A survey contractor checks ship hulls, piles and dock walls before and after divers have cleaned them. Sending the divers down again just to look is slow, and it puts them under moored ships. The contractor needs a tethered, remotely operated inspection vehicle, flown from a small boat or quay. It lights and films its own view, holds station beside a wall, and goes back in the water the same day if one unit fails. A flooded lead may cost only the unit at its end.

The vehicle carries a customer's sonar head (84 mm across, 194 mm long, 1.5 kg) with a clear view all round above the vehicle. It also carries a contact probe (32 mm stem, 409 mm long, 0.5 kg) that must touch the steel before anything else does. The tether is 14 mm across and comes from an existing surface unit. One hook lifts the vehicle. If the hook is missed, the tether must do it.

The maker is a small subsea-equipment workshop. It has no hardened-steel tooling, and fitters build each vehicle by hand.

| Target or limit | Value |
|---|---|
| Yearly volume | 40 |
| Working depth, sea water | 300 m |
| Size with sonar and probe, without tether | 1,200 x 700 x 700 mm at most |
| Mass in air, ready to dive, without tether | 80 kg at most |
| Payload, weighed in water | 8.5 kg |
| Trim without payload | up to 1.5 kg light, level within 5° |
| Static thrust | 380 N ahead, 200 N sideways, 100 N vertically |
| Camera view | straight down to straight up |
| Lift by hook | 1,700 N, up to 30° off plumb |
| Lift by tether | 1,700 N |
| Haul by tether, from astern | 450 N |
| Supply from the surface | 500 V DC, 2,150 W |
| Surroundings | sun, salt, -10 to 40 °C |

# The design

**What the sea and the hook ask for**

At 300 m the sea presses with 1,025 x 9.81 x 300 = 3.0 MPa. Every dry space is therefore a round housing or a thick box. The hook load of 1,700 N is about 2.4 times the weight of a 71 kg vehicle, and it has to reach the frame without crossing the floats.

**Where five propellers go**

Two propellers ahead, one across and one vertical would be the simplest layout. A 165 mm propeller at 1.8 N m and 1,500 rpm takes 283 W at the shaft, and I expect about 123 N from it. Two ahead then give 246 N, well short of 380.

Four level propellers, one near each corner, work in every level direction. At 45° they give 4 x 123 x cos 45° = 348 N ahead, still short. At 28° off the keel they give 434 N ahead and 231 N sideways. A fifth stands upright in a well near the middle.

**A frame that hardly weighs in water**

A welded aluminium frame would keep more than half its weight under water and need foam to carry it. Polypropylene floats, so the frame is UV-stabilised copolymer: two 20 mm side frames, three cross members and a chassis 76 mm deep. The chassis is a tray with two prongs. The tray holds the leads, and the camera swings between the prongs. The screws that join side frames, chassis and cross members run into steel barrel nuts, because polypropylene threads wear.

**Lifting through the well**

The best place for the hook is above the centre of gravity, which is also where the vertical propeller wants to be. A four-leg sling would avoid the clash, but it needs four pick-ups and fouls the fairing.

Instead, a 5 mm stainless bridge spans the well edge-on to the flow, with an 8 mm eye welded across it. The well sits far enough aft for the eye to clear the motor by 7 mm. With the sling 30° off sideways, the eye bends at the slot where it sits on the bridge: 850 N x 53 mm / 509 mm³ = 89 MPa, plus 4 MPa of tension. At the welds I estimate about 120 MPa, still to be tested. The steel yields at about 205.

The tether pulls on a 25 mm stainless post behind the well, so its plug carries no load. A tie rod links the post's foot to the middle cross member.

**Propellers without a shaft seal**

A seal on a shaft at 1,500 rpm wears, and when it fails it floods the motor. A magnetic coupling passes the torque through a fixed titanium cup instead. It slips at 4 N m, above the motor's 3 N m peak. The cup's wall is 1.5 mm thick and sees 2 x 3.0 x 19² / (19² - 17.5²) = 40 MPa. Titanium also conducts poorly, which keeps eddy losses down.

The propeller runs on the cup's stub axle in two water-lubricated bushes, so the cup takes its thrust, not the motor's ball bearings. The blades have the same edge on both sides because they push both ways. The motor drives directly, without gears.

Inside its seals, the 68 mm can is thinnest at a groove, with 2.7 mm of wall and 39 MPa of hoop stress. Aluminium 6061-T6 yields at about 275. The tilt drive and the navigation pod share its end cap.

**Looking from seabed to keel**

Two fixed cameras would leave a gap between their views, so one camera tilts 90° each way, with a spot lamp on the same cradle. The tilting parts weigh about 4 kg. If all of that sat at the camera's middle, 89 mm from the axis, it would need 3.5 N m in air. The planetary gear motor gives 4 N m at 6 rpm.

This shaft turns slowly, so a pressure seal, rated for 50 bar against the sea's 30, will do here. The sea pushes the 12 mm shaft in with 340 N, and a thrust washer keeps that off the gears. The leads pass through a hollow trunnion on the other side and twist along the axis.

**One lead for each unit**

A single harness would be lighter, but one flooded branch could stop everything. Each unit therefore has its own moulded lead to a junction box, where each port that gives 48 V or 24 V has a fuse. The 48 V and 24 V plugs have different keyways. Thrusters, lamps, camera, tilt drive and navigation pod join the data bus through fusible resistors.

A converter in a sea-cooled can turns 500 V into 48 V and 24 V. Five thrusters at 390 W and 96 W of other loads make 2,046 W, or 2,110 W at the converter's input with 97% efficiency.

**Foam above, steel below**

Closed-cell foam of 210 kg/m³ fills the space under the fairing and the bow half of the tray. Its roughly 32 litres lift 32 x (1.025 - 0.21) = 26 kg. Steel blocks behind the bow member and weights on the runners bring the vehicle down to trim. They weigh 5.3 and 2.4 kg in water. Taking them off, and using up the 0.8 kg by which the vehicle floats light, frees 8.5 kg for a payload.

**Forty a year**

Frames, chassis and foam are routed, which needs no mould. Round housings are turned from bar and tube. Where radial screws hold a cap, the housing's mouth is wider than the seal seat, so the O-rings pass the screw holes uncut.

The 200 propellers a year are sintered in nylon powder, as left- and right-handed moulds would never pay back. The fairing is vacuum-formed over one male tool, which asks for 3° of draft. The bumpers are compression-moulded rubber.

Each wetted aluminium unit has a zinc anode. Toothed washers, or countersinks cut after anodising, bond the pieces of a housing together.

**Building and repairing it**

Sealed units are built on the bench, and all but the lamps and the navigation pod have a plugged port for a vacuum test. Converter, junction box, thrusters and lifting eye go on the bare chassis, followed by the pod, sonar and lamps. The camera platform drops into the prongs complete. Cross members, side frames and bumpers follow, then leads, floats and fairing.

For a repair, the tether is unplugged and unshackled, the sonar guard comes off and four knobs free the fairing. Four posts are then unscrewed to free the floats. With these out, every plug can be reached, and a unit is changed without opening any housing.

**Check against the brief**

- Volume: nothing needs a hardened mould, but 40 a year isn't shown; the fitters' hours for one vehicle have to be worked out.
- Depth: to be tested. The junction box's lid is the most heavily stressed housing part worked out here, at about 190 MPa between its two largest socket holes. The foam must be one that its maker rates for 300 m, or the floats lose lift.
- Size: met, at 1,192 x 607 x 592 mm of 1,200 x 700 x 700. The probe's tip sets the length and the sonar head the height.
- Probe first: met only when the vehicle faces the steel to within about 26°. The tip stands 215 mm ahead of the bumpers, but it sits to port, so with more yaw the starboard side frame can touch first. A clamp only as long as the cross member is wide would leave the tip 95 mm ahead, and the starboard bumper could touch first from about 13°. The clamp therefore reaches 120 mm further forward, of the 128 mm that the size limit would allow. It is of polypropylene, which floats, so its length costs no payload. On the longer arm a knock on the tip pulls about 31% harder at the clamp's screws, and the clamp's wall round the stem is only 4 mm of polypropylene at its thinnest; both are to be tested. The buyer has to say whether 26° is enough.
- Sonar's view: missed in part. The head looks out above the fairing, and its guard is a collar that ends below the window, as each of four pillars round it would cover about 29° of the horizon. This leaves the head open to knocks, and its owner has to say whether it may stand so. The tether's loop stands in view astern and covers about 13°. The tether must leave lower; how low its bend allows, with the slack that a lift by the tether takes up, has to be worked out.
- Mass: met by calculation. The bare vehicle is 60 kg, sonar and probe add 2 and ballast 9, about 71 kg of the 80 allowed.
- Payload and trim: 8.5 kg, and without it 0.8 kg light and within 2°, by estimate; to be tested in a tank. A full payload on the bow member tips the bow down, as no ballast is left to level it; the angle, and more foam at the bow, have to be worked out. The 8.5 kg leaves nothing in hand, so that foam must also cover any shortfall.
- Thrust: 434, 231 and 123 N by estimate; to be tested. If they fall short, the propeller must be redrawn. Holding station beside a wall isn't shown: the buyer has to name the current, and the drag in it is still to be calculated.
- View: met, 90° each way. Tilted well down, the camera stands up to 35 mm ahead of the bumpers, and tilted up, the spot lamp stands up to 12 mm ahead. The pilot must level them before touching a wall.
- Lift by hook or tether: missed, as the chassis has too little in hand. The post sees about 90 MPa, but I estimate 22 MPa in the chassis, where polypropylene yields at about 25. That is the thinnest margin in the vehicle, the price of a chassis in one floating piece, and too thin for a hoisted load. Stainless beams must carry the pull of eye and post to the side frames; their size, and the foam to float them, have to be worked out, and the lift is then to be proof-loaded.
- Haul: 450 N x 120 mm puts 36 MPa into the post, whose steel yields at about 205; the chassis round it is to be proof-loaded.
- Supply: met by calculation, as the drivers hold each thruster to 350 W when all five run. With all five at full power the converter would draw 4.5 A, and 300 m of tether with 1.5 mm² cores (7 ohms) would lose 142 W, so the surface unit would have to give about 2,250 W. With only the four level thrusters at full power it stays within 2,150 W. Held to 350 W, all five take (5 x 350 + 96) / 0.97 = 1,903 W, and 114 W lost in the tether make 2,017 W. This costs about 7% of the thrust and leaves 404, 215 and 114 N, just 6 to 14% above the targets, which an estimate can't settle. Fine-stranded cores can have 8 ohms, so the losses in tether and converter are still to be measured.
- Surroundings: UV-stabilised copolymer, ASA and EPDM are chosen for sun and cold, 316 steel and anodes for salt; impact at -10 °C is to be tested. Polypropylene is weaker at 40 °C, so the beams and the haul must be calculated for that heat.
- Flooded lead: missed for the navigation pod, whose lead also carries the probe's signal; the probe's measuring circuit must move to the junction box. The tether and the converter's lead feed every unit, so a flood in either stops the whole vehicle; the buyer has to say whether that is acceptable. On the other leads, fuses and fusible resistors should isolate the flooded one. The bus nodes are not galvanically isolated, so this is to be tested.
- Same-day repair: to be tried, in particular whether a level thruster comes out past the cross member below it, and the bow port one over the probe's clamp, which leaves its strut only 4 mm.

The model that follows lacks the beams, the tether's lower way, the probe's moved circuit and the added foam at the bow. The beams hold up its release, as a torn chassis could drop the vehicle on someone; the other three must be in before the first delivery.

design.py (build123d, millimetres) builds the pieces and their assembly, and ends with product, the parts list, where each made piece names the folder of its shop programs. Its other words: bodies: what moves as one, the first standing still; joins: how the copies of a body hold; joints: a tree, each at 0 in the pose drawn; cables: drawn only; order: each copy with the way it comes from, and how far; show: about six seconds of the product at work; slack: loose by nature, but captive; yearly: how many are made in a year; spec: the ratings, loads, sizes and flows of such a product; drives: what moves each axis; tools: tool points with their payload; balances: it walks, flies, swims or balances; harnesses: wires and cables with their ends, holds and runs, cut to length; tolerances: datums, sizes and fits that matter, by piece. Part 1 of 4:

FILE: design.py
"""The bow points to -y, port is +x, and the runners stand on z = 0."""
from functools import cache
from math import cos, radians, sin, sqrt

from build123d import *


def pitch_circle(radius, count, start=0):
    return [(radius * cos(radians(start + k * 360 / count)), radius * sin(radians(start + k * 360 / count))) for k in range(count)]


def four(x, y):
    return [(x, y), (-x, y), (-x, -y), (x, -y)]


def oblong(x0, x1, y0, y1, radius):
    return [(x0, y0, radius), (x1, y0, radius), (x1, y1, radius), (x0, y1, radius)]


# Fasteners and seals, to their standards
CLEAR = {3: 3.4, 4: 4.5, 5: 5.5, 6: 6.6, 8: 9, 10: 11}  # ISO 273 medium
CAP_HEAD = {3: (5.5, 2.5), 4: (7, 3), 5: (8.5, 4), 6: (10, 5), 8: (13, 6), 10: (16, 8)}  # ISO 4762: head, key
BUTTON_HEAD = {3: (5.7, 2), 4: (7.6, 2.5), 5: (9.5, 3), 6: (10.5, 4)}  # ISO 7380: head, key
LOCK_NUT = {6: (10, 5.2, 7), 8: (13, 6.8, 9.2), 10: (16, 8.4, 11.4)}  # ISO 7040: flats, thread length, height
SUNK_HEAD = 2.24  # ISO 10642: head over thread
WASHER_T, TOOTHED_T = 1.6, 0.5
CORD, GLAND_DEPTH, GLAND_W = 2, 1.55, 2.8  # ISO 3601 O-ring and its static groove
SLIP = 0.03  # a spigot's play on the radius, about H8/e8
PRESS = 0.04  # a pressed plate's interference on the radius
BEARING_FIT, BEARING_PLAY = 0.005, 0.006  # on the radius: inner rings are pressed on (k6), outer rings slide (H6)
SEAT_CLOSURE = 0.01  # on the radius: the bearing plate's seat is bored larger by what its press fit and the sea take from it
RELIEF, COLLAR_PLAY = 0.7, 0.1  # on the radius: a housing's mouth is wider by this, so that O-rings pass the screw holes untouched; the cap's collar fills it
END_PLAY, GLUE_GAP = 0.3, 0.02
POD_MOUTH, TUBE_MOUTH = 6.5, 10  # depth of that relief
BOARD_T = 1.6
BUSH_D, BUSH_OD, BUSH_L, BUSH_FLANGE = 12, 14, 15, 1
SMALL_ENTRY = dict(thread=10, shank=10, flats=16, nut=6, boot=13, length=24)  # potted cable penetrators
LARGE_ENTRY = dict(thread=25, shank=14, flats=32, nut=8, boot=25, length=30)
TEST_PORT = 10  # the thread through which a housing is vacuum-tested
# Each wetted aluminium unit has an anode on a masked seat. Its pieces are bonded to it by their screws, through toothed washers or countersinks cut after anodising.
ZINC_D, ZINC_H, ZINC_TAP, ZINC_WAY = 16, 10, 9, 20
SEAM_W, SEAM_DEPTH = 1.6, 0.3

# Side frames, as (y, z, radius)
WIDTH, SIDE_T, SIDE_EDGE_R = 600, 20, 4
INSIDE = WIDTH / 2 - SIDE_T
SIDE_OUTLINE = [(480, 0, 45), (-232, 0, 150), (-465, 90, 75), (-465, 442, 65), (-250, 457, 900), (120, 455, 1500), (480, 423, 35)]
SIDE_WINDOWS = [
    [(447, 331, 20), (-427, 331, 20), (-427, 119, 45), (-225, 42, 120), (447, 42, 35)],
    [(438, 378, 9), (438, 400, 9), (232, 419, 30), (190, 378, 9)],
    [(182, 422, 9), (-165, 430, 50), (-218, 378, 9), (128, 378, 30)],
    [(-210, 428, 9), (-370, 421, 150), (-432, 400, 12), (-432, 378, 9), (-264, 378, 30)],
]
SIDE_SEAT = (14, 5)  # counterbore of the frame screws
CHASSIS_SCREW_Y, CHASSIS_SCREW_Z = [455, 352, 245, 138, -98, -218, -338], 354
BARREL_D, BARREL_L, BARREL_IN = 10, 20, 13  # barrel nuts and their distance from the joint
MEMBER_Y, MEMBER_W, MEMBER_H, MEMBER_SCREW = [-200, 205, 421], 46, 32, 11.5
WEIGHT_Y, WEIGHT_Z, WEIGHT_SIZE, WEIGHT_SCREWS = -88, 21, (160, 40), four(19.5, 9)
PORT_WEIGHT_T, STARBOARD_WEIGHT_T = 15, 40  # these trim out the sonar and the probe
RUNNER_HOLES = [(WEIGHT_Y + k * WEIGHT_SCREWS[0][0], WEIGHT_Z - (-1) ** k * WEIGHT_SCREWS[0][1]) for k in range(3, 12)]  # further places for ballast
FITTING_HOLES, FITTING_D = [(-302, 46), (-346, 63), (-446, 148), (-446, 293)], 5  # for beacons and cable ties
BARREL_GRIP = 0.2  # the ballast's nuts are pressed into the polypropylene by so much
BALLAST_SIZE, BALLAST_Z, BALLAST_NUT_IN = (76, 55, 30), 8, 16  # the blocks stand clear of the runners' plane, each on two screws in barrel nuts
BALLAST_X, BALLAST_SCREWS = [side * (39 + 78 * k) for k in range(3) for side in (1, -1)], (-20, 20)
BALLAST_PLACES = [(BALLAST_X, 1), (BALLAST_X[:2], 1), (BALLAST_X[:2], -1)]  # on each cross member, aft or forward; the last two are spare, to level a payload
PLATE_Y, PLATE_SIZE, PLATE_SCREWS = 17, (156, 31, 1.5), [(-59.5, 0), (59.5, 0)]
FRAME_SCREWS = [*[(y, CHASSIS_SCREW_Z) for y in CHASSIS_SCREW_Y], *[(y + s * MEMBER_SCREW, MEMBER_H / 2) for y in MEMBER_Y for s in (-1, 1)]]
SIDE_SCREWS = [*FRAME_SCREWS, *[(WEIGHT_Y + y, WEIGHT_Z + z) for y, z in WEIGHT_SCREWS]]

# Chassis
CHASSIS_Z, FLOOR_T, DECK_Z, STERN_Y = 298, 10, 374, 474
CHASSIS_WALL, BOW_WALL, BARREL_WALL = 10, 20, 24  # the side walls swell round each barrel nut
FLOOR_Z = CHASSIS_Z + FLOOR_T
NOTCH_X, NOTCH_Y, NOTCH_R, NOTCH_WALL = 62, -150, 30, 18
NOTCH_STEP_Y = -318  # aft of the pivot blocks the notch's walls are as thin as the others
BOW_X, BOW_Y, BOW_R, BOW_ANGLE = 168, -285, 190, 30  # the arc of each prong
BUMPER_Z, BUMPER_D, BUMPER_ANGLE, BUMPER_SCREW_X, BUMPER_SEAT = 340, 38, 26, 50, 190
INSERT_H, INSERT_FLOOR, INSERT_X = 14, BOW_R + 12, 88

# Fairing and float
FAIRING_X, FAIRING_BOW, FAIRING_STERN, FAIRING_T, FAIRING_DRAFT, FAIRING_GAP = 275, -463, 472, 2.8, 3, 0.5
LOBE_R, QUARTER_R, SHOULDER_R = 104, 85, 68
CROWN_Y, CROWN_Z, CROWN_R = -40, 485, 3600
WELL_Y, WELL_R, WELL_LIP = 52, 107, 12
KNOBS = [(side * 166, y, z) for y, z in ((-329, 465), (365, 454)) for side in (-1, 1)]
KNOB_D, DIMPLE_R, SPANNER_PINS = 36, 8, [(-10, 0), (10, 0)]
VENT_D, VENT_Y, BOW_VENT_ANGLES, VENT_RISE = 25, [-275, -198, -121, 240, 313, 386], [-50, 0, 50], (41, 53)
ANCHOR_Y, ANCHOR_Z, TETHER_Y = MEMBER_Y[1], 494, 271
HAND_HOLE = oblong(-42, 42, ANCHOR_Y - 19, TETHER_Y + 45, 25)  # the fairing lifts over post and shackle, and a hand reaches the tether's plug
FLOAT_GAP, FLOAT_TOP, FLOAT_SHOULDER, FLOAT_WELL_R, POST_SEAT = 8, 474, 67, 118, 42
FLOAT_STEPS = [(FAIRING_BOW, -250, 460), (170, FAIRING_STERN, 460), (320, FAIRING_STERN, 449)]  # from y to y it is only so high, under the fairing's crown
BOW_FLOAT_T = 50
BOW_FLOAT = [(44, -110, 10), (44, -76, 5), (70, -76, 30), (120, -46, 10), (176, -46, 10), (176, 50, 10), (252, 50, 10), (252, -250, 10),
             (200, -262, 20), (200, -312, 10), (84, -312, 10), (84, -128, 50)]
SONAR_X, SONAR_Y, SONAR_D = 156, -55, 84
SONAR_HOLE = SONAR_D + 3

# The 68 mm pod, shared by thrusters, tilt drive and navigation pod
POD_D, POD_BORE, POD_SEAT = 68, 62, 61
CAP_L, CAP_SPIGOT, CAP_GLAND, CAP_SCREW_Z, CAP_ROOM = 26, 14, -10, -4.5, 45
CAP_FLAT, CAP_ENTRY_Z, CAP_BOSS = 32.5, 12, (26, 1)
POD_BOARD_D, POD_BOARD_DROP, POD_BOARD_SCREWS, POD_LEDGE = 57, 22, pitch_circle(24, 3, 90), 20.5

# Thrusters: z runs from the duct's middle toward the motor, y toward the foot
THRUSTER_ANGLE, MOUNT_REACH = 28, 113
THRUSTER_Z = CHASSIS_Z - MOUNT_REACH
BOW_THRUSTER, STERN_THRUSTER, LIFT_THRUSTER_Z = (184, -225), (175, 375), 290
DUCT_D, DUCT_BORE, DUCT_LIP, DUCT_SEAM, DUCT_SCREWS = 204, 168, 42, 35, four(14, 93)
STRUT_T, STRUT_W, STRUT_SEAT, STRUT_ZINC, STRUT_HEEL = 18, 10, (8.5, 5), (0, -93), 6
FOOT_SIZE, FOOT_SCREWS, FOOT_HOLD = (76, 56, 8), four(30, 20), [(-23, 0), (23, 0)]
FLANGE_Z, FLANGE_T, FLANGE_PILOT, FLANGE_SCREWS = DUCT_LIP + STRUT_T, 4, 44, pitch_circle(28, 4, 45)
HOUSING_Z, HOUSING_END = FLANGE_Z + FLANGE_T, 160
HOUSING_SEAMS = [103, 140]  # grooves in a can of one piece
STATOR_Z, STATOR_D, STATOR_BORE, STACK_L, WINDING_L = 83, 60, 43, 36, 4.5
ROTOR_BORE, AIR_GAP, SLOTS, POLES, LEAD_R, LEAD_SLOT, LEAD_NOTCH = 33, 0.6, 18, 20, 24, 9, 4
FRONT_BEARING, FRONT_BEARING_Z = (25, 37, 7), 67  # 6805
REAR_BEARING, REAR_BEARING_Z = (10, 22, 6), 125  # 6900
REAR_SEAT_R = REAR_BEARING[1] / 2 + BEARING_PLAY + SEAT_CLOSURE
WAVE_WASHER, WAVES, WAVE_GAP = (17, 21.7, 0.3), 3, 1.6  # 2.8 free, 40 N/mm: it preloads both bearings with 40 to 56 N
COUPLING_Z, COUPLING_L, COUPLING_BORE, COUPLING_D, COUPLING_FLATS = 0, 40, 12, 52, 50
SHAFT_WAIST = 14.5
CUP_Z, CUP_BORE, CUP_D = -8, 35, 38  # the barrier between the coupling's rings
KEY_SEAT = {3: (1.8, 1.4), 4: (2.5, 1.8)}  # DIN 6885 A: depth in the shaft and in the hub
COUPLING_KEY = dict(shaft=COUPLING_BORE, width=4, start=COUPLING_Z + 10, length=20)
PROP_D, PROP_PITCH, PROP_BLADES, HUB_Z, CONE_END = 165, 130, 3, -40, -74
BLADE_SECTIONS = [(22, 12, 7), (42, 19, 5.5), (62, 31, 4.4), (84, 47, 3.4)]  # radius, half width, thickness
BLADE_EDGE = 1.2  # both edges are fine, as it runs both ways: about 12.5 kgf at 1.8 N m and 1500 rpm
AXLE_END = HUB_Z - BUSH_FLANGE - END_PLAY
HUB_SEAT = CUP_Z - END_PLAY - BUSH_FLANGE

# Tilt drive: z runs outboard from the prong's wall
TILT_Y, TILT_Z, TILT_ANGLE, TILT_RANGE = -375, 343, 10, 90
CRADLE_X = 50
TILT_NOSE_D, TILT_SCREWS, TILT_END = 30, four(12, 22), 136
TILT_NOSE_Z = CRADLE_X + END_PLAY - NOTCH_X - NOTCH_WALL
SEAL_Z, SEAL_D, SEAL_W, TILT_BUSH_Z = TILT_NOSE_Z + 2.2, 22, 7, -5
STOP_R, STOP_L = 34, 13  # the cradle meets the stop 1.7 degrees past each end of its range; the encoder is zeroed there
MOTOR_PLATE_Z, MOTOR_PLATE_T, MOTOR_PLATE_SCREWS = 28, 6, pitch_circle(21, 3, 30)
GEAR_D, GEAR_L, GEAR_MOTOR_L, GEAR_BOSS, GEAR_SHAFT, GEAR_SHAFT_L, GEAR_SCREWS = 32, 38, 66, 16, 8, 25, pitch_circle(13, 4, 45)
HUB_SCREW_Z, TILT_BOARD_SLOT = 21, oblong(-8.5, 8.5, -3.5, 3.5, 1.5)
TRUNNION_D, TRUNNION_BORE, TRUNNION_T, TRUNNION_ZINC, CHEEK_T, CHEEK_ZINC = 26, 21, 12, (22, 0), 16, (-16, -4)
LEAD_GATE = 6  # the finished leads are laid into trunnion and idler cheek through a slot this wide
TILT_SHAFT_END, HUB_DEPTH, TILT_ZINC = TILT_NOSE_Z - END_PLAY - CHEEK_T, 19, (-24.5, 0)
CHEEK_KEY = dict(shaft=10, width=3, start=TILT_SHAFT_END + 1, length=14)  # stepped down, so that the keyway passes the seal's lip untouched
SEAL_LEAD_IN = 3
GEAR_KEY = dict(shaft=GEAR_SHAFT, width=3, start=2 - GEAR_SHAFT_L, length=14)  # the size that the gear motor comes with
HUB_SLOT_Z = MOTOR_PLATE_Z + MOTOR_PLATE_T + GEAR_KEY["start"] - 1
PIVOT_HALF, PIVOT_LOW, PIVOT_EAR, PIVOT_SEAT, PIVOT_HOLD, PIVOT_PLAY = 33, -40, 52, 17, 43, 0.2  # the blocks that drop into the prongs, about the axis

# Navigation pod, standing in the tray
NAV_X, NAV_Y, NAV_END, NAV_SCREWS = 162, 130, 40, [(-18, 0), (18, 0)]

# Cradle, about the tilt axis with the camera level
CRADLE_Y, CRADLE_Z, CRADLE_TOP = (-75, 136), 6, 44
CHEEK_SCREWS, CHEEK_TOP, CHEEK_SEAT = four(CRADLE_X - CHEEK_T / 2, 19), 18, 38
BAND_Y, BAND_W, BAND_T, BAND_GROOVE = [0, 122], 12, 0.7, 14
CLIP_X, CLIP_Y, CLIP_D, CLIP_T = 8, 13, 8, 1.6
CLIP_BOSS = (-227, TILT_Y + CLIP_Y, TILT_Z - CRADLE_Z)  # carries the leads' fixed clip on the tilt axis, at the far side of the prong

# Camera: z runs from its back toward the lens
CAMERA_Y, CAMERA_Z, CAMERA_D = 163, 82, 98
CAMERA_BORE, CAMERA_TUBE, CAMERA_SPIGOT, CAMERA_GLANDS, CAMERA_SCREW = 88, (26, 215), 24, (14, 19.5), 6.5
CAMERA_FACE, CAMERA_FACE_D, BEZEL_BORE, BEZEL_T, BEZEL_SCREWS = 252, 89, 66, 5, pitch_circle(40, 6, 30)
NECK_D, NECK_L = 87, 2  # the groove behind the bezel
CAMERA_PORT_D, CAMERA_PORT_T, CAMERA_ROOM, CAMERA_FLAT, CAMERA_ENTRY_Z = 72, 16, 60, 47.5, 16
CAMERA_PILLARS, PILLAR_L, CAMERA_PLATE_T, MODULE_SCREWS, CAMERA_ZINC = pitch_circle(37, 4), 80, 2, four(18, 18), (36, 0)

# Lamps: z runs from the back toward the light
SPOT_Y, SPOT_Z, SIDE_LAMP = -35, -30, (238, -392)
LAMP_NECK, LAMP_THREAD, LAMP_FACE, LAMP_FLAT, LAMP_FLAT_END, LAMP_ENTRY_Z = 40, 66, 63.5, 22.5, 34, 20
LAMP_SCREWS, LAMP_BOARD_Z, LAMP_BOARD_D, LAMP_BOARD_SCREWS = [(-20.5, 0), (20.5, 0)], 46, 47, [(-19.5, 0), (19.5, 0)]
LAMP_MOUTH, LAMP_ROOM, LAMP_SEAL, DOME_D, DOME_END = 46, 32, 52, 61, 143
GLASS, DOME_RIM = (63, 15), (64, 8)  # across and thick: a DIN 7080 sight glass for 50 bar; the dome bears on its lands with 9 MPa at 300 m
COLLAR_Z, NUT_THREAD, NUT_LIP = 30, (51, 66.5), 4
REFLECTOR_D, REFLECTOR_Z, REFLECTOR_THROAT, REFLECTOR_MOUTH, REFLECTOR_GAP = 49, 52, 16.8, 30, 0.5
BRACKET_T, BRACKET_SCREWS = 4, [(-18, SPOT_Y - 18), (18, SPOT_Y - 18)]

# Junction box, about its middle on the tray's floor
BOX_Y, BOX_X, BOX_HALF, BOX_H, BOX_WALL, BOX_FLOOR, LID_T = 346, 72, 116, 36, 16, 14, 16
BOX_FEET, LID_SCREWS = four(64, 90), [*four(67, 36), *four(64, 108), (0, 111), (0, -111)]
BOX_SEAL, BOARD_DROP, BOX_STANDOFFS = 12, 10, [(x, y) for x in (-28, 28) for y in (-72, 0, 72)]
BOX_TEST, BOX_ZINC = (0, 17), (0, 70)
PORT_X, PORT_Y = 44, [36 * k - 90 for k in range(6)]  # 17 mm for fingers between the locking sleeves
BOX_EARTH, EARTH_WAY, EARTH_PAD = (-46, PORT_Y[2]), 8, (-26, -34)  # the lid's earth screw, which a key reaches through a notch in the board, and its wire's pad
# Each bulkhead socket is screwed to the lid from outside, onto its O-ring, and its pins plug into a floating receptacle on the board: it is changed alone, with the lid on.
# In the large one the places beside the 500 V pair are empty, and the middle contact is earth.
SMALL_SOCKET = dict(shank=12, flange=(19, 10), body=12, screws=((-14, 0), (14, 0)), peg=(12, 7), pin=1, tails=tuple(pitch_circle(4, 6, 150)))
LARGE_SOCKET = dict(shank=32, flange=(23, 23), body=30, screws=tuple(four(18, 18)), peg=(20.5, 4), pin=2,
                    tails=(*[spot for k, spot in enumerate(pitch_circle(12, 12, 75)) if k not in (2, 11)], (0, 0), (-3, -5.5), (3, -5.5)))
SOCKET_FLANGE, SOCKET_TOP, SOCKET_PLAY, TAIL_PLAY, RECEPTACLE_H, PIN_GRIP, PEG_D, PEG_L = 4, 14, 0.2, 0.4, 8, 5, 2, 6
# A shell has a master keyway and a coding keyway, to the left (N) or to the right (W). Its peg lies on the same side, so that it fits only its own places in the lid.
CODE_N, CODE_W, CODE_ANGLE, KEYWAY = 1, -1, 120, (1, 2)
SLEEVE_TOP, TETHER_PLUG_L = 22, 85
SMALL_PLUG, LARGE_PLUG = dict(body=SMALL_SOCKET["body"], height=29, reach=30), dict(body=LARGE_SOCKET["body"], height=45, reach=45)
PORTS = {  # x, y, heading; the converter's lead leaves through the gap in the starboard row
    **{user: (PORT_X, y, 0) for user, y in zip(("navigation pod", "sonar", "bow port thruster", "port lamp", "tilt drive", "stern port thruster"), PORT_Y)},
    "probe": (0, 86, -120),
    **{user: (-PORT_X, y, 180) for user, y in zip(("bow starboard thruster", "starboard lamp", None, "spot lamp", "camera", "stern starboard thruster"), PORT_Y) if user},
    "vertical thruster": (0, 46, -60),
}
PORT_USERS = list(PORTS)
THRUSTER_USERS, DEVICE_USERS = [user for user in PORTS if "thruster" in user], [user for user in PORTS if "thruster" not in user]  # 48 V, coded W; 24 V, coded N
TETHER_PORT, CONVERTER_PORT = (0, TETHER_Y - BOX_Y, 0), (0, PORT_Y[2], 180)
SOCKETS = [*[(PORTS[user], SMALL_SOCKET, CODE_N) for user in DEVICE_USERS], *[(PORTS[user], SMALL_SOCKET, CODE_W) for user in THRUSTER_USERS],
           (TETHER_PORT, LARGE_SOCKET, CODE_N), (CONVERTER_PORT, LARGE_SOCKET, CODE_W)]
FLOAT_BAYS = [(oblong(-112, 112, WELL_Y, BOX_Y + PORT_Y[-1] + 12, 10), 25), (oblong(-140, 0, 305, 349, 15), 42)]  # outline and height, over the plugs and the converter's lead

# Power converter: z runs down from the chassis
CAN_Y, CAN_D, CAN_TUBE, CAN_END = 280, 110, (42, 216), 228
CAN_BORE, CAN_SPIGOT, CAN_GLAND, CAN_SCREW, CAN_ROOM = 100, 20, 15, 6.5, 70
CAN_FEET, CAN_FLAT, CAN_ENTRY_Z = four(31, 31), 52, 22.5
CAN_ANODE, CAN_TEST = (0, 10), (0, -27)
SPREADER_T, SPREADER_FOOT, SPREADER_Y, SPREADER_SCREWS = 20, 16, -12, [(-12, -40), (12, -40)]
SPREADER_STEPS = [(31, -37), (18, -45)]  # half width and reach of its foot
CAN_EARTH, RING_T, LOCK_T = (36, 21), 0.8, 0.9  # the earth screw, its ring terminal and lock washer
BRICK_Z, BRICK_SIZE, BRICK_SCREWS = 138, (61, 32, 110), four(25, 48)
TERMINAL_Y, TERMINAL_Z, TERMINAL_PITCH, TERMINALS = 2, 73, 6, 10
LEAK_PROBE, LEAK_PROBE_D, LEAK_PROBE_L = (-15, -22), 8, 18  # it hangs from the spreader's end to 1 mm above the can's floor

# Lifting gear, posts, sonar and probe
# The lifting eye is welded across a bridge that spans the well over the centre of gravity, and its leg braces it to the well's fore wall
EYE_Y, EYE_Z, EYE_BORE, EYE_D, EYE_T, LEG_BOLT_Y = -16, 447, 32, 54, 8, -91
BRIDGE_Y, BRIDGE_T, BRIDGE_TOP, BRIDGE_LAP, WELD_PLAY = -3, 5, 410, 26, 0.2
EYE_FOOT_Z, EYE_BOLT_X, EYE_BOLT_Z, EYE_TOE, EYE_LUG, EYE_NOTCH, EYE_WASHER = 340, 148, 354, 16, 24, 19, (10.5, 20, 2)
LUG_Y, EYE_NOTCH_Z, EYE_NOTCH_R = BRIDGE_Y - BRIDGE_T / 2, EYE_FOOT_Z - 0.5, 8
RIB_Z, RIB_W, RIB_L = 321, 20, 45  # low ribs spread the pull of the eye's lugs over the tray's floor
# The well's wall carries the stern to the eye's lugs and holds the tether post upright, so it is thicker to port and aft, and no lead is notched into it
WELL_PORT_WALL, WELL_AFT_WALL, WELL_CORNER_R = 16, 14, 85
BOSS_ROOT_R, PORT_ROOT_R, STARBOARD_ROOT_R = 18, 21, 35  # where the post's boss and the bridge's lugs join it
SHACKLE_D, SHACKLE_JAW, SHACKLE_PIN_L = 8, 16, 45
SHACKLE_W = SHACKLE_JAW + 2 * SHACKLE_D
LOAD_PLATE, ANCHOR_D, ANCHOR_FLATS, TIE_ROD_D, TIE_FOOT_H = (130, 36, 5), 25, SHACKLE_JAW - 1, 16, 46
POST_D, POST_DROP, HEAD_DROP, STUD_L, POST_STUD_L, KNOB_STUD_L = 20, 128, 16, 15, 27.5, 26  # a float post's foot and head lie so far under its knob
ANCHOR_BOSS, ANCHOR_BOLT_Z = 23, 350  # a boss of the chassis takes the tether's side pull, and a cross bolt its twist
SONAR_Z, SONAR_L, SONAR_PILLARS = 398, 194, four(28, 14)
GUARD_Z, GUARD_H, GUARD_D, GUARD_SCREW_Z = 486, 62, 134, 32
PROBE_X, PROBE_Z, PROBE_D, PROBE_TAIL, PROBE_HEAD, PROBE_END = 210, 52, 32, -17, 300, 370
PROBE_REACH = 120  # the clamp holds the probe so far ahead of the bow member, so that its tip touches first up to 26 degrees of yaw
CLAMP_H, CLAMP_SCREWS = 41, four(25, 14)

# Cable ways through the tray's floor, as (x0, x1, y0, y1), and the bars that the leads are tied to
BOW_WAY, STERN_WAY = (82, 110, -325, -250), (222, 254, 232, 270)
CONVERTER_WAY, PROBE_WAY = (-168, -104, 262, 316), (-100, -56, -124, -96)
TILT_SLOT = TILT_NOSE_D + 0.4
TIE_X, TIE_Y, TIE_PITCH, TIE_SLOT = 208, [130, 20, -90], 12, (6, 22)  # the slots keep clear of the lifting eye's lugs
LANES = {user: side * (TIE_X + k * TIE_PITCH) for side, users in ((1, PORT_USERS[1:5]), (-1, PORT_USERS[6:10])) for k, user in enumerate(users)}
EXIT_TIES = {user.format(side): (s * x, y) for side, s in (("port", 1), ("starboard", -1))  # these keep the leads' slack out of the ducts
             for user, x, y in (("bow {} thruster", 94, -222), ("{} lamp", 94 + TIE_PITCH, -222), ("stern {} thruster", 242, 296))}
TIE_BARS = [*[(x, y) for x in LANES.values() for y in TIE_Y], *EXIT_TIES.values()]

CUT = Mode.SUBTRACT
ABOVE = (Align.CENTER, Align.CENTER, Align.MIN)
BELOW = (Align.CENTER, Align.CENTER, Align.MAX)
UP, DOWN, PORT, STARBOARD, FORE, AFT = (0, 0, 1), (0, 0, -1), (1, 0, 0), (-1, 0, 0), (0, -1, 0), (0, 1, 0)
FLIP = Rot(180, 0, 0)


def on(point, normal=UP):
    """A place at a point of a face, with z along the face's normal."""
    return Location(Plane(origin=point, z_dir=normal))


def level(spots, z, normal=UP):
    """Places at (x, y) spots of a level face."""
    return [on((x, y, z), normal) for x, y in spots]


def radial(radius, z, count, start=0):
    """Places round a cylinder, facing out."""
    return [on((x, y, z), (x, y, 0)) for x, y in pitch_circle(radius, count, start)]


def both_sides(corners):
    """The corners of one half, followed by their mirror images about x = 0."""
    return [*corners, *[(-c[0], *c[1:]) for c in reversed(corners)]]


def outline(corners, plane=Plane.XY):
    """A sketch through corners (u, v). A third number rounds that corner, or chamfers it if negative."""
    area = sum(a[0] * b[1] - b[0] * a[1] for a, b in zip(corners, [*corners[1:], corners[0]]))
    with BuildSketch(plane) as sketch:
        Polygon(*[c[:2] for c in (corners if area > 0 else corners[::-1])], align=None)
        for u, v, size in (c for c in corners if len(c) > 2 and c[2]):
            corner = sketch.vertices().sort_by_distance((u, v, 0))[0]
            if size > 0:
                fillet(corner, size)
            else:
                chamfer(corner, -size)
    return sketch.sketch


def turn(*corners, mode=Mode.ADD):
    """Feature: revolves a half section of (radius, z) corners about z."""
    revolve(outline(corners, Plane.XZ), Axis.Z, mode=mode)


def slab(corners, z0, z1, mode=Mode.ADD, plane=Plane.XY):
    """Feature: extrudes an outline from z0 to z1 along its plane's normal."""
    extrude(outline(corners, plane.offset(z0)), z1 - z0, dir=plane.z_dir, mode=mode)


def disc(diameter, z0, z1, mode=Mode.ADD):
    """Feature: a cylinder on the z axis."""
    with Locations((0, 0, z0)):
        Cylinder(diameter / 2, z1 - z0, align=ABOVE, mode=mode)


def hexagon(flats, z0, z1, mode=Mode.ADD):
    slab(pitch_circle(flats / sqrt(3), 6), z0, z1, mode)


def holes(places, diameter, depth, counterbore=None, sunk_for=None):
    """Feature: holes into the faces at these places, with a counterbore (diameter, depth) or the countersink of a screw size."""
    with Locations(*places):
        Cylinder(diameter / 2, depth, align=BELOW, mode=CUT)
        if counterbore:
            Cylinder(counterbore[0] / 2, counterbore[1], align=BELOW, mode=CUT)
        if sunk_for:
            rim = SUNK_HEAD * sunk_for / 2
            Cone(diameter / 2, rim, rim - diameter / 2, align=BELOW, mode=CUT)


def gland(bore, z):
    """The corners, with z rising, of an O-ring groove about z in a spigot for this bore."""
    top, floor = bore / 2 - SLIP, bore / 2 - GLAND_DEPTH
    return [(top, z - GLAND_W / 2), (floor, z - GLAND_W / 2), (floor, z + GLAND_W / 2), (top, z + GLAND_W / 2)]


def seam(diameter, z):
    """The corners, with z rising, of a fine groove round a cylinder."""
    top, floor = diameter / 2, diameter / 2 - SEAM_DEPTH
    return [(top, z - SEAM_W / 2), (floor, z - SEAM_W / 2), (floor, z + SEAM_W / 2), (top, z + SEAM_W / 2)]


def key_shape(shaft, width, start, length, mode=Mode.ADD, tight=0):
    """Feature: a round-ended key on the +x side of a shaft, or its seat."""
    floor, half = shaft / 2 - KEY_SEAT[width][0], (width - tight) / 2
    slab(oblong(-half, half, start, start + length, half - 0.05), floor, floor + width, mode, Plane.YZ)


def mouth(bore, z, way, depth):
    """The corners of a housing's relieved mouth, from its end at z inward."""
    return [(bore / 2 + RELIEF, z, -0.4), (bore / 2 + RELIEF, z + way * depth), (bore / 2, z + way * (depth + 1.5))]


def collar(bore, z, way, depth):
    """The corners of the step that fills that mouth, from a cap's shoulder at z toward its tip."""
    return [(bore / 2 + RELIEF - COLLAR_PLAY, z), (bore / 2 + RELIEF - COLLAR_PLAY, z + way * (depth - 0.2)), (bore / 2 - SLIP, z + way * (depth + 0.8))]


def sealed_tube(outside, bore, z0, z1, seat):
    """Feature: a tube with a finely bored seat for a cap's O-rings at each end."""
    r = bore / 2
    turn(*mouth(bore, z0, 1, TUBE_MOUTH)[::-1], (outside / 2, z0, -0.4), (outside / 2, z1, -0.4), *mouth(bore, z1, -1, TUBE_MOUTH),
         (r, z1 - seat), (r - 0.5, z1 - seat - 1), (r - 0.5, z0 + seat + 1), (r, z0 + seat))


# ---------------------------------------------------------------- standard parts
@cache
def make_cap_screw(d, length):
    head, key = CAP_HEAD[d]
    with BuildPart() as screw:
        turn((0, -length), (d / 2, -length, -0.1 * d), (d / 2, 0), (head / 2, 0), (head / 2, d, -0.1 * d), (0, d))
        hexagon(key, 0.45 * d, d, CUT)
    return screw.part


@cache
def make_button_screw(d, length):
    head, key = BUTTON_HEAD[d]
    with BuildPart() as screw:
        turn((0, -length), (d / 2, -length, -0.1 * d), (d / 2, 0), (head / 2, 0), (head / 2, 0.55 * d, 0.48 * d), (0, 0.55 * d))
        hexagon(key, 0.22 * d, d, CUT)
    return screw.part


@cache
def make_sunk_screw(d, length):
    rim = SUNK_HEAD * d / 2
    with BuildPart() as screw:
        turn((0, -length), (d / 2, -length, -0.1 * d), (d / 2, d / 2 - rim), (rim, 0), (0, 0))
        hexagon(BUTTON_HEAD[d][1], -0.44 * d, 0, CUT)
    return screw.part


@cache
def make_set_screw(d, length):
    with BuildPart() as screw:
        turn((0, -length), (d / 2, -length, -0.12 * d), (d / 2, 0), (0, 0))
        hexagon(d / 2, -0.48 * d, 0, CUT)
    return screw.part


@cache
def make_lock_nut(d):
    flats, thread, height = LOCK_NUT[d]
    with BuildPart() as nut:
        hexagon(flats, 0, thread)
        turn((0, thread), (0.47 * flats, thread), (0.4 * flats, height), (0, height))
        disc(d, 0, height, CUT)
    return nut.part


@cache
def make_key(**sizes):
    with BuildPart() as key:
        key_shape(**sizes)
    return key.part


@cache
def make_ring(bore, outside, height):
    """A washer or a sleeve."""
    with BuildPart() as ring:
        turn(*oblong(bore / 2, outside / 2, 0, height, -0.3 if height > 2 else 0))
    return ring.part


@cache
def make_bearing_ring(bore, outside, width, inner):
    """One ring of a ball bearing. The balls are drawn as a bead on the inner ring"""
    pitch, ball = bore / 2 + 2, 1.2
    with BuildPart() as ring:
        turn(*oblong(*((bore / 2, pitch - 0.1) if inner else (pitch + 0.1, outside / 2)), 0, width, -0.3))
        with Locations((0, 0, width / 2)):
            Torus(pitch, ball if inner else ball + 0.1, mode=Mode.ADD if inner else CUT)
    return ring.part


@cache
def make_wave_washer():
    """One turn of flat wire with a gap, drawn 0.1 into the faces that it presses."""
    (bore, outside, thickness), rise = WAVE_WASHER, (WAVE_GAP + 0.2 - WAVE_WASHER[2]) / 2
    with BuildPart() as washer:
        for angle in range(0, 360, 15):
            with BuildSketch(Plane.XZ.rotated((0, 0, angle))), Locations(((bore + outside) / 4, WAVE_GAP / 2 + rise * sin(radians(WAVES * angle)))):
                Rectangle((outside - bore) / 2, thickness)
        loft()
    return washer.part


@cache
def make_o_ring(bore):
    with BuildPart() as ring:
        Torus((bore + CORD) / 2, CORD / 2)
    return ring.part


@cache
def make_bush():
    with BuildPart() as bush:
        turn((BUSH_D / 2, BUSH_FLANGE), (10, BUSH_FLANGE), (10, 0), (BUSH_OD / 2, 0), (BUSH_OD / 2, BUSH_FLANGE - BUSH_L, -0.4), (BUSH_D / 2, BUSH_FLANGE - BUSH_L))
    return bush.part


@cache
def make_standoff(d, length):
    """Hexagon spacer with a stud below and a tapped hole on top."""
    with BuildPart() as standoff:
        hexagon(CAP_HEAD[d][0], 0, length)
        disc(d, -2 * d, 0)
        holes([on((0, 0, length))], d, min(length - 1, 3 * d))
    return standoff.part


@cache
def make_penetrator(thread, shank, flats, nut, boot, length):
    with BuildPart() as entry:
        turn((0, -shank), (thread / 2, -shank, -0.8), (thread / 2, 0), (boot / 2, 0), (boot / 2, length / 2), (0.38 * boot, length), (0, length))
        hexagon(flats, 0, nut)
    return entry.part


# ---------------------------------------------------------------- frame
@cache
def make_port_frame():
    """Lies flat: x is the vehicle's y, y its height, and the outer face is on top."""
    with BuildPart() as frame:
        slab(SIDE_OUTLINE, 0, SIDE_T)
        for window in SIDE_WINDOWS:
            slab(window, 0, SIDE_T, CUT)
        fillet([e for f in frame.faces().filter_by(Plane.XY) for e in f.edges()], SIDE_EDGE_R)
        holes(level(SIDE_SCREWS, SIDE_T), CLEAR[6], SIDE_T, SIDE_SEAT)
        holes(level([(PLATE_Y + y, CHASSIS_SCREW_Z) for y, _ in PLATE_SCREWS], SIDE_T), 4, SIDE_T)
        holes(level(RUNNER_HOLES, SIDE_T), CLEAR[6], SIDE_T)
        holes(level(FITTING_HOLES, SIDE_T), FITTING_D, SIDE_T)
    return frame.part


def make_starboard_frame():
    with BuildPart() as frame:
        add(make_port_frame())
        mirror(about=Plane.YZ, mode=Mode.REPLACE)
    return frame.part


@cache
def make_name_plate():
    length, height, thickness = PLATE_SIZE
    with BuildPart() as plate:
        slab(oblong(-length / 2, length / 2, -height / 2, height / 2, 4), 0, thickness)
        holes(level(PLATE_SCREWS, thickness), CLEAR[4], thickness)
    return plate.part


def make_trim_weight(thickness):
    length, height = WEIGHT_SIZE
    with BuildPart() as weight:
        Box(length, height, thickness, align=BELOW)
        holes(level(WEIGHT_SCREWS, 0), 6, min(thickness, 22))
    return weight.part


@cache
def make_ballast_block():
    with BuildPart() as block:
        Box(*BALLAST_SIZE, align=(Align.CENTER, Align.MIN, Align.MIN))
        holes([on((x, 0, MEMBER_H / 2 - BALLAST_Z), FORE) for x in BALLAST_SCREWS], CLEAR[6], BALLAST_SIZE[1])
    return block.part


@cache
def make_barrel_nut():
    with BuildPart() as barrel:
        turn((0, -BARREL_L / 2), (BARREL_D / 2, -BARREL_L / 2, -0.5), (BARREL_D / 2, BARREL_L / 2, -0.5), (0, BARREL_L / 2))
        holes([on((BARREL_D, 0, 0), PORT)], 6, 2 * BARREL_D)
        with Locations((0, 0, BARREL_L / 2)):
            Box(2 * BARREL_D, 1.5, 3, mode=CUT)
    return barrel.part


def insert_channel():
    """The room of the strip that covers a bumper's screws."""
    with BuildPart() as channel:
        slab(oblong(-INSERT_X, INSERT_X, -INSERT_H / 2, INSERT_H / 2, 0), 0, 2 * BOW_R, plane=Plane.XZ)
        Cylinder(INSERT_FLOOR, BUMPER_D, mode=CUT)
    return channel.part


@cache
def make_bumper():
    """A half-round fender with domed ends, about the centre of the prong's arc."""
    radius = BUMPER_D / 2
    with BuildPart() as dome:  # an end cap with its seam, moulded in one with the fender
        turn((0, 0), (radius, 0), (radius - 0.8, SEAM_W / 2), (radius, SEAM_W), (radius, radius, radius - SEAM_W - 0.4), (0, radius))
    with BuildPart() as bumper:
        with BuildSketch(Plane.XZ.rotated((0, 0, -90 - BUMPER_ANGLE))):
            with Locations((BOW_R, 0)):
                Circle(radius)
        revolve(axis=Axis.Z, revolution_arc=2 * BUMPER_ANGLE)
        for side in (-1, 1):
            with Locations(Rot(0, 0, side * BUMPER_ANGLE) * on((0, -BOW_R, 0), (side, 0, 0))):
                add(dome.part)
        Cylinder(BOW_R, 2 * BUMPER_D, mode=CUT)
        add(insert_channel(), mode=CUT)
        holes([on((side * BUMPER_SCREW_X, -BUMPER_SEAT - 20, 0), FORE) for side in (-1, 1)], CLEAR[5], 40, (11, 20))
    return bumper.part


@cache
def make_bumper_insert():
    with BuildPart() as strip:
        crest = BOW_R + BUMPER_D / 2 + 3
        turn((INSERT_FLOOR, -INSERT_H / 2), (crest, -INSERT_H / 2, 5), (crest, INSERT_H / 2, 5), (INSERT_FLOOR, INSERT_H / 2))
        slab(oblong(-INSERT_X, INSERT_X, -2 * BOW_R, 0, 0), -INSERT_H, INSERT_H, Mode.INTERSECT)
    return strip.part


def chassis_plan(side=0, bow=0, notch=0, stern=0):
    """The chassis from above, set in by these walls."""
    radius, slope = BOW_R - bow, sin(radians(BOW_ANGLE)) / cos(radians(BOW_ANGLE))
    tip = BOW_Y - radius / cos(radians(BOW_ANGLE))
    outer, inner = INSIDE - side, NOTCH_X + notch
    return both_sides([(outer, STERN_Y - stern, 11), (outer, tip + (outer - BOW_X) * slope, 11), (BOW_X, tip, radius - bow),
                       (inner, tip + (BOW_X - inner) * slope, 11), (inner, NOTCH_Y + stern, NOTCH_R)])


def tray_plan():
    """The room in the chassis, which leaves a boss for each barrel nut."""
    plan, thin, thick = chassis_plan(CHASSIS_WALL, BOW_WALL, NOTCH_WALL, CHASSIS_WALL), INSIDE - CHASSIS_WALL, INSIDE - BARREL_WALL
    bosses = [(x, y + reach, 10) for y in CHASSIS_SCREW_Y for x, reach in ((thin, 24), (thick, 10), (thick, -10), (thin, -24))]
    seat, wall = NOTCH_X + NOTCH_WALL, NOTCH_X + CHASSIS_WALL
    notch = [(seat, NOTCH_STEP_Y, 10), (wall, NOTCH_STEP_Y + seat - wall, 10), (wall, NOTCH_Y + CHASSIS_WALL, NOTCH_R)]
    return both_sides([(thick, STERN_Y - CHASSIS_WALL, 11), *bosses[2:], *plan[1:len(plan) // 2 - 1], *notch])


# ---------------------------------------------------------------- fairing and float
def fairing_plan(inset):
    outer, inner, bow = FAIRING_X - inset, NOTCH_X + 1 + inset, FAIRING_BOW + inset
    return both_sides([(outer, FAIRING_STERN - inset, QUARTER_R - inset), (outer, bow, LOBE_R - inset), (inner, bow, LOBE_R - inset), (inner, NOTCH_Y + inset, inner - 4)])


def crown(y):
    """Height of the fairing's top."""
    return CROWN_Z - CROWN_R + sqrt(CROWN_R**2 - (y - CROWN_Y) ** 2)


@cache
def fairing_body(inset, skirt=0):
    """The solid under the fairing's skin, set in by inset and run on below the deck by skirt."""
    lean = sin(radians(FAIRING_DRAFT)) / cos(radians(FAIRING_DRAFT))
    foot, top = DECK_Z - skirt, CROWN_Z + 10
    with BuildPart() as body:
        slab(fairing_plan(inset), foot, top)
        draft([f for f in body.faces() if abs(f.normal_at().Z) < 0.5], Plane.XY.offset(DECK_Z), FAIRING_DRAFT)
        with Locations(on((0, CROWN_Y, CROWN_Z - CROWN_R), PORT) * Rot(0, 0, 90)):
            Cylinder(CROWN_R - inset, WIDTH, mode=Mode.INTERSECT)
        fillet(body.faces().sort_by(Axis.Z)[-1].edges(), SHOULDER_R - inset)
        with Locations((0, WELL_Y, foot)):
            Cone(WELL_R + inset - skirt * lean, WELL_R + inset + (top - DECK_Z) * lean, top - foot, align=ABOVE, mode=CUT)
        mouth = [e for e in body.edges() if e.bounding_box().min.Z > FLOAT_TOP - 6 and (e @ 0.3 - Vector(0, WELL_Y, CROWN_Z)).length < WELL_R + 14]
        fillet(mouth, WELL_LIP - inset)
        seat = KNOB_D / 2 + 2 + 0.3 * inset
        for x, y, z in KNOBS:
            with Locations((x, y, z - inset)):  # dimples under the knobs
                Cone(seat, seat + 21, 14, align=ABOVE, mode=CUT)
            flank = body.faces().filter_by(GeomType.CONE).sort_by_distance((x, y, z))[0]
            fillet([e for e in flank.edges() if e.bounding_box().min.Z > z - inset + 0.1], DIMPLE_R - inset)
    return body.part


def vents():
    """Places on the fairing's shoulder, square to its skin."""
    inset = SHOULDER_R + 1.5
    lobe_x, lobe_y = (FAIRING_X + NOTCH_X + 1) / 2, FAIRING_BOW + LOBE_R
    feet = [(FAIRING_X - inset, y, 90, VENT_RISE[0]) for y in VENT_Y]
    feet += [(lobe_x + (LOBE_R - inset) * sin(radians(a)), lobe_y - (LOBE_R - inset) * cos(radians(a)), a, VENT_RISE[1]) for a in BOW_VENT_ANGLES]
    places = []
    for side in (-1, 1):
        for x, y, heading, rise in feet:
            out = Vector(side * sin(radians(heading)) * cos(radians(rise)), -cos(radians(heading)) * cos(radians(rise)), sin(radians(rise)))
            places.append(on(Vector(side * x, y, crown(y) - SHOULDER_R) + out * SHOULDER_R, out))
    return places


@cache
def make_fairing():
    with BuildPart() as fairing:
        add(fairing_body(0))
        add(fairing_body(FAIRING_T, 5), mode=CUT)
        split(bisect_by=Plane.XY.offset(DECK_Z + FAIRING_GAP))
        holes([place * Pos(0, 0, 2) for place in vents()], VENT_D, 10)
        holes([on(knob) for knob in KNOBS], CLEAR[10], 5)
        slab(HAND_HOLE, DECK_Z, CROWN_Z, CUT)
        holes(level([(SONAR_X, SONAR_Y)], CROWN_Z + 1), SONAR_HOLE, 10)
    return fairing.part


# ---------------------------------------------------------------- pods
def cap_screw_places(z=0):
    return radial(POD_D / 2, z + CAP_SCREW_Z, 3, 30)


@cache
def make_end_cap():
    spigot, outer, face = POD_BORE / 2 - SLIP, POD_D / 2, CAP_L - CAP_BOSS[1]
    with BuildPart() as cap:
        turn((0, CAP_L - 8), (CAP_ROOM / 2, CAP_L - 8), (CAP_ROOM / 2, CAP_GLAND + 1), (27.5, CAP_GLAND - 1), (27.5, -CAP_SPIGOT), (spigot, -CAP_SPIGOT, -0.8),
             *gland(POD_BORE, CAP_GLAND), *collar(POD_BORE, 0, -1, POD_MOUTH)[::-1], (outer, 0, -0.4), (outer, face, 8), (CAP_BOSS[0] / 2, face), (CAP_BOSS[0] / 2, CAP_L, -0.4), (0, CAP_L))
        slab(oblong(-outer, outer, CAP_FLAT, POD_D, 0), 0, CAP_L, CUT)
        holes([on((0, CAP_FLAT, CAP_ENTRY_Z), AFT)], SMALL_ENTRY["thread"], 12)
        holes([on((0, 0, CAP_L))], TEST_PORT, 12)
        holes(cap_screw_places(), 3, 9.8)
    return cap.part


@cache
def make_test_plug():
    with BuildPart() as plug:
        turn((0, -7), (TEST_PORT / 2, -7, -0.8), (TEST_PORT / 2, 0), (7.5, 0), (7.5, 2.5, -0.6), (0, 2.5))
        hexagon(5, -2, 2.5, CUT)
    return plug.part


@cache
def make_pod_board():
    with BuildPart() as board:
        disc(POD_BOARD_D, 0, BOARD_T)
        holes(level(POD_BOARD_SCREWS, BOARD_T), 3.2, BOARD_T)
    return board.part


# ---------------------------------------------------------------- thruster
@cache
def make_duct():
    outer, throat = DUCT_D / 2, DUCT_BORE / 2
    with BuildPart() as duct:
        turn((throat + 4, -DUCT_LIP, 2), (outer - 8, -DUCT_LIP, 2), (outer, 24, 150), *seam(DUCT_D, DUCT_SEAM), (outer, DUCT_LIP, 5), (throat + 6, DUCT_LIP, 2), (throat, 32, 20), (throat, -18, 50))
        holes(level(DUCT_SCREWS, DUCT_LIP), 4, 15.5)
    return duct.part


@cache
def make_strut():
    top, half, rim, ring = MOUNT_REACH - FOOT_SIZE[2], STRUT_W / 2, DUCT_BORE / 2 + 2, POD_D / 2
    with BuildPart() as strut:
        slab(both_sides([(7, -DUCT_D / 2 - STRUT_HEEL, 6), (22, 1 - DUCT_D / 2, 6), (22, -rim, 6), (half, -rim, 6), (half, rim, 6), (30, rim, 6), (30, top)]), DUCT_LIP, FLANGE_Z)
        disc(POD_D, DUCT_LIP, FLANGE_Z)
        fillet([e for e in strut.edges().filter_by(Axis.Z) if ring - 2 < abs(e.center().Y) < ring], 6)
        disc(FLANGE_PILOT + 0.1, DUCT_LIP, FLANGE_Z, CUT)
        holes([*level(FLANGE_SCREWS, DUCT_LIP, DOWN), *level(DUCT_SCREWS, FLANGE_Z)], CLEAR[4], STRUT_T, STRUT_SEAT)
        holes([on((x, top, DUCT_LIP + STRUT_T / 2), AFT) for x, _ in FOOT_HOLD], 6, 15.5)
        holes(level([STRUT_ZINC], FLANGE_Z), 4, ZINC_TAP)
    return strut.part


@cache
def make_thruster_mount():
    length, width, thickness = FOOT_SIZE
    with BuildPart() as foot:
        slab(oblong(-length / 2, length / 2, -width / 2, width / 2, 8), -thickness, 0)
        holes(level(FOOT_SCREWS, 0), 6, thickness)
        holes(level(FOOT_HOLD, 0), CLEAR[6], thickness, sunk_for=6)
    return foot.part


@cache
def make_motor_housing():
    stator, windings, wall = STATOR_D / 2 + SLIP, STATOR_D / 2 - 1, STATOR_Z - 6
    with BuildPart() as housing:
        turn((FLANGE_PILOT / 2, HOUSING_Z, -0.8), (POD_D / 2, HOUSING_Z, -0.4), *[c for z in HOUSING_SEAMS for c in seam(POD_D, z)],
             (POD_D / 2, HOUSING_END, -0.4), *mouth(POD_BORE, HOUSING_END, -1, POD_MOUTH),
             (POD_BORE / 2, REAR_BEARING_Z + 11), (POD_SEAT / 2, REAR_BEARING_Z + 9), (POD_SEAT / 2, REAR_BEARING_Z), (stator, REAR_BEARING_Z),
             (stator, STATOR_Z), (windings, STATOR_Z), (windings, wall), (FLANGE_PILOT / 2, wall))
        holes(level(FLANGE_SCREWS, HOUSING_Z, DOWN), 4, 10)
        holes(cap_screw_places(HOUSING_END), CLEAR[3], 5, sunk_for=3)
    return housing.part


@cache
def make_barrier():
    """The pressure wall inside the coupling, with the front bearing's seat and the propeller's axle."""
    pilot, axle, rim = FLANGE_PILOT / 2 - SLIP, BUSH_D / 2 - SLIP, FRONT_BEARING_Z + FRONT_BEARING[2]
    with BuildPart() as barrier:
        turn((0, AXLE_END), (axle, AXLE_END, -0.5), (axle, CUP_Z), (CUP_D / 2, CUP_Z, 2), (CUP_D / 2, DUCT_LIP + 1), (pilot, DUCT_LIP + 1, -0.8), (pilot, FLANGE_Z),
             (POD_D / 2, FLANGE_Z), (POD_D / 2, HOUSING_Z), (pilot, HOUSING_Z), *gland(FLANGE_PILOT, HOUSING_Z + 5), (pilot, rim, -0.8),
             (FRONT_BEARING[1] / 2 + BEARING_PLAY, rim, -0.5), (FRONT_BEARING[1] / 2 + BEARING_PLAY, FRONT_BEARING_Z), (CUP_BORE / 2, FRONT_BEARING_Z), (CUP_BORE / 2, COUPLING_Z - 2), (0, COUPLING_Z - 2))
        holes([on((0, 0, AXLE_END), DOWN)], 6, 15)
        holes(level(FLANGE_SCREWS, HOUSING_Z), CLEAR[4], FLANGE_T)
    return barrier.part

@cache
def make_motor_shaft():
    seat, front, rear, rotor = COUPLING_BORE / 2 - GLUE_GAP, FRONT_BEARING[0] / 2 + BEARING_FIT, REAR_BEARING[0] / 2 + BEARING_FIT, ROTOR_BORE / 2 - GLUE_GAP
    neck, shoulder, rotor_end, end = COUPLING_Z + COUPLING_L, FRONT_BEARING_Z + FRONT_BEARING[2], STATOR_Z + STACK_L + 2, REAR_BEARING_Z + REAR_BEARING[2]
    waist = SHAFT_WAIST / 2
    with BuildPart() as shaft:
        turn((0, COUPLING_Z), (seat, COUPLING_Z, -0.5), (seat, neck), (waist, neck), (waist, FRONT_BEARING_Z - 5.5), (front, FRONT_BEARING_Z - 0.5), (front, shoulder),
             (front + 1.5, shoulder), (front + 1.5, STATOR_Z - 5), (17.5, STATOR_Z - 5), (17.5, STATOR_Z - 2), (rotor, STATOR_Z - 2),
             (rotor, STATOR_Z + 5), (waist, STATOR_Z + 5), (waist, rotor_end - 7), (rotor, rotor_end - 7), (rotor, rotor_end, -0.5),  # waisted under the rotor, to save weight
             (rear + 1.5, rotor_end), (rear + 1.5, REAR_BEARING_Z), (rear, REAR_BEARING_Z), (rear, end, -0.5), (0, end))
        key_shape(**COUPLING_KEY, mode=CUT)
    return shaft.part


@cache
def make_stator_stack():
    with BuildPart() as stack:
        disc(STATOR_D, STATOR_Z, STATOR_Z + STACK_L)
        disc(STATOR_BORE, STATOR_Z, STATOR_Z + STACK_L, CUT)
        with Locations((0, 0, STATOR_Z)), PolarLocations(STATOR_BORE / 2, SLOTS):
            Box(2.4, 1.2, STACK_L, align=ABOVE, mode=CUT)
    return stack.part


@cache
def make_stator_windings():
    """Both end windings, with the lands of the phase leads and of the Hall sensors, which enter the bearing plate's slots and clock it."""
    inner, outer, top = STATOR_BORE / 2 + 1.3, STATOR_D / 2 - 1.8, STATOR_Z + STACK_L
    with BuildPart() as windings:
        for z, way in ((STATOR_Z, -WINDING_L), (top, WINDING_L)):
            turn((inner, z), (outer, z), (outer, z + way, -1.2), (inner, z + way, -1.2))
        with Locations((LEAD_R, 0, top + 3), (-LEAD_R, 0, top + 3)):
            Box(4, 2 * LEAD_SLOT - 2, 5, align=ABOVE)
    return windings.part


@cache
def make_motor_rotor():
    outer = STATOR_BORE / 2 - AIR_GAP
    with BuildPart() as rotor:
        turn(*oblong(ROTOR_BORE / 2, outer, STATOR_Z - 2, STATOR_Z + STACK_L + 2, 0))
        with Locations((0, 0, STATOR_Z - 2)), PolarLocations(outer, POLES):
            Box(4, 0.5, STACK_L + 4, align=ABOVE, mode=CUT)
    return rotor.part


@cache
def make_coupling_inner():
    width = COUPLING_KEY["width"]
    with BuildPart() as ring:
        turn(*oblong(COUPLING_BORE / 2, CUP_BORE / 2 - 0.5, COUPLING_Z, COUPLING_Z + COUPLING_L, -0.5))
        slab(oblong(0, COUPLING_BORE / 2 + KEY_SEAT[width][1], -width / 2, width / 2, 0), COUPLING_Z, COUPLING_Z + COUPLING_L, CUT)
    return ring.part


@cache
def coupling_outside(play):
    """The outer magnet ring's skin, with its two driving flats."""
    with BuildPart() as skin:
        disc(COUPLING_D + play, COUPLING_Z, COUPLING_Z + COUPLING_L)
        Box(COUPLING_FLATS + play, POD_D, 200, mode=Mode.INTERSECT)
    return skin.part


@cache
def make_coupling_outer():
    with BuildPart() as ring:
        add(coupling_outside(0))
        disc(CUP_D + 1.2, COUPLING_Z, COUPLING_Z + COUPLING_L, CUT)
    return ring.part


@cache
def make_right_propeller():
    top = COUPLING_Z + COUPLING_L
    with BuildPart() as blade:
        for radius, half, thickness in BLADE_SECTIONS:
            rise = PROP_PITCH / radians(360) / radius
            tip, edge = half * sqrt(1 + rise**2), BLADE_EDGE / 2
            with BuildSketch(Plane((radius, 0, -6), (0, 1, rise), PORT)):
                with BuildLine():
                    for s in (1, -1):
                        ThreePointArc((s * (tip - edge), s * edge), (0, s * thickness / 2), (s * (edge - tip), s * edge))
                        ThreePointArc((s * (edge - tip), s * edge), (-s * (tip - 0.1), 0), (s * (edge - tip), -s * edge))
                make_face()
        loft()
        Cylinder(PROP_D / 2, 2 * DUCT_LIP, rotation=(0, 0, 180), mode=Mode.INTERSECT)
    with BuildPart() as propeller:
        turn((0, HUB_Z), (27, HUB_Z), (31, COUPLING_Z + 2, 100), (31, top), (0, top))
        with PolarLocations(0, PROP_BLADES, 60):
            add(blade.part)
        add(coupling_outside(0.3), mode=CUT)
        disc(CUP_D + 3, HUB_SEAT, top, CUT)
        disc(BUSH_OD, HUB_Z, HUB_SEAT, CUT)
    return propeller.part


@cache
def make_left_propeller():
    with BuildPart() as propeller:
        add(make_right_propeller())
        mirror(about=Plane.YZ, mode=Mode.REPLACE)
    return propeller.part


@cache
def make_tail_cone():
    base, seat = HUB_Z - 1, AXLE_END - WASHER_T
    with BuildPart() as cone:
        turn((CLEAR[6] / 2, CONE_END), (13, CONE_END), (27, CONE_END + 20, 40), (27, base), (10.5, base), (10.5, seat), (CLEAR[6] / 2, seat))
    return cone.part


@cache
def make_bearing_plate():
    """Carries the rear bearing; the driver board lies on its rim and sheds its heat there."""
    rim, seat = HOUSING_END - POD_BOARD_DROP, REAR_BEARING_Z + REAR_BEARING[2] + WAVE_GAP
    with BuildPart() as plate:
        turn((REAR_SEAT_R, REAR_BEARING_Z, -0.5), (POD_SEAT / 2 + PRESS, REAR_BEARING_Z, -0.3), (POD_SEAT / 2 + PRESS, rim, -0.5), (POD_LEDGE, rim), (POD_LEDGE, rim - 4),
             (8, rim - 4), (8, seat), (REAR_SEAT_R, seat))
        for side in (-1, 1):  # ways for the phase and sensor leads
            slab(oblong(side * (LEAD_R - 6), side * (LEAD_R + 3.5), -LEAD_SLOT, LEAD_SLOT, 3.2), REAR_BEARING_Z, rim, CUT)
        holes(level(POD_BOARD_SCREWS, rim), 3, 9)
    return plate.part


@cache
def make_thruster_board():
    with BuildPart() as board:  # the motor's leads come up through the notches, and are plugged in from above
        add(make_pod_board())
        for side in (-1, 1):
            slab(oblong(side * (LEAD_R - 2), side * POD_BOARD_D, -LEAD_NOTCH, LEAD_NOTCH, 1.5), 0, BOARD_T, CUT)
    return board.part


# ---------------------------------------------------------------- tilt drive and navigation pod
def make_tilt_housing():
    """The seal goes in from the wet side, so that the sea presses it onto its shoulder."""
    seat = MOTOR_PLATE_Z + MOTOR_PLATE_T
    with BuildPart() as housing:
        turn((SEAL_D / 2, SEAL_Z, -0.5), (TILT_NOSE_D / 2, SEAL_Z, -1), (TILT_NOSE_D / 2, 0), (POD_D / 2, 0, -1), (POD_D / 2, TILT_END, -0.4), *mouth(POD_BORE, TILT_END, -1, POD_MOUTH),
             (POD_BORE / 2, seat + 2), (POD_SEAT / 2, seat), (POD_SEAT / 2, MOTOR_PLATE_Z), (SEAL_D / 2, MOTOR_PLATE_Z), (SEAL_D / 2, TILT_BUSH_Z),
             (BUSH_OD / 2, TILT_BUSH_Z), (BUSH_OD / 2, SEAL_Z + SEAL_W), (SEAL_D / 2, SEAL_Z + SEAL_W))
        holes(level(MOTOR_PLATE_SCREWS, MOTOR_PLATE_Z), 4, 9)
        holes(level(TILT_SCREWS, 0, DOWN), 5, 16)
        holes(level([TILT_ZINC], 0, DOWN), 4, ZINC_TAP)
        holes(cap_screw_places(TILT_END), CLEAR[3], 5, sunk_for=3)
    return housing.part
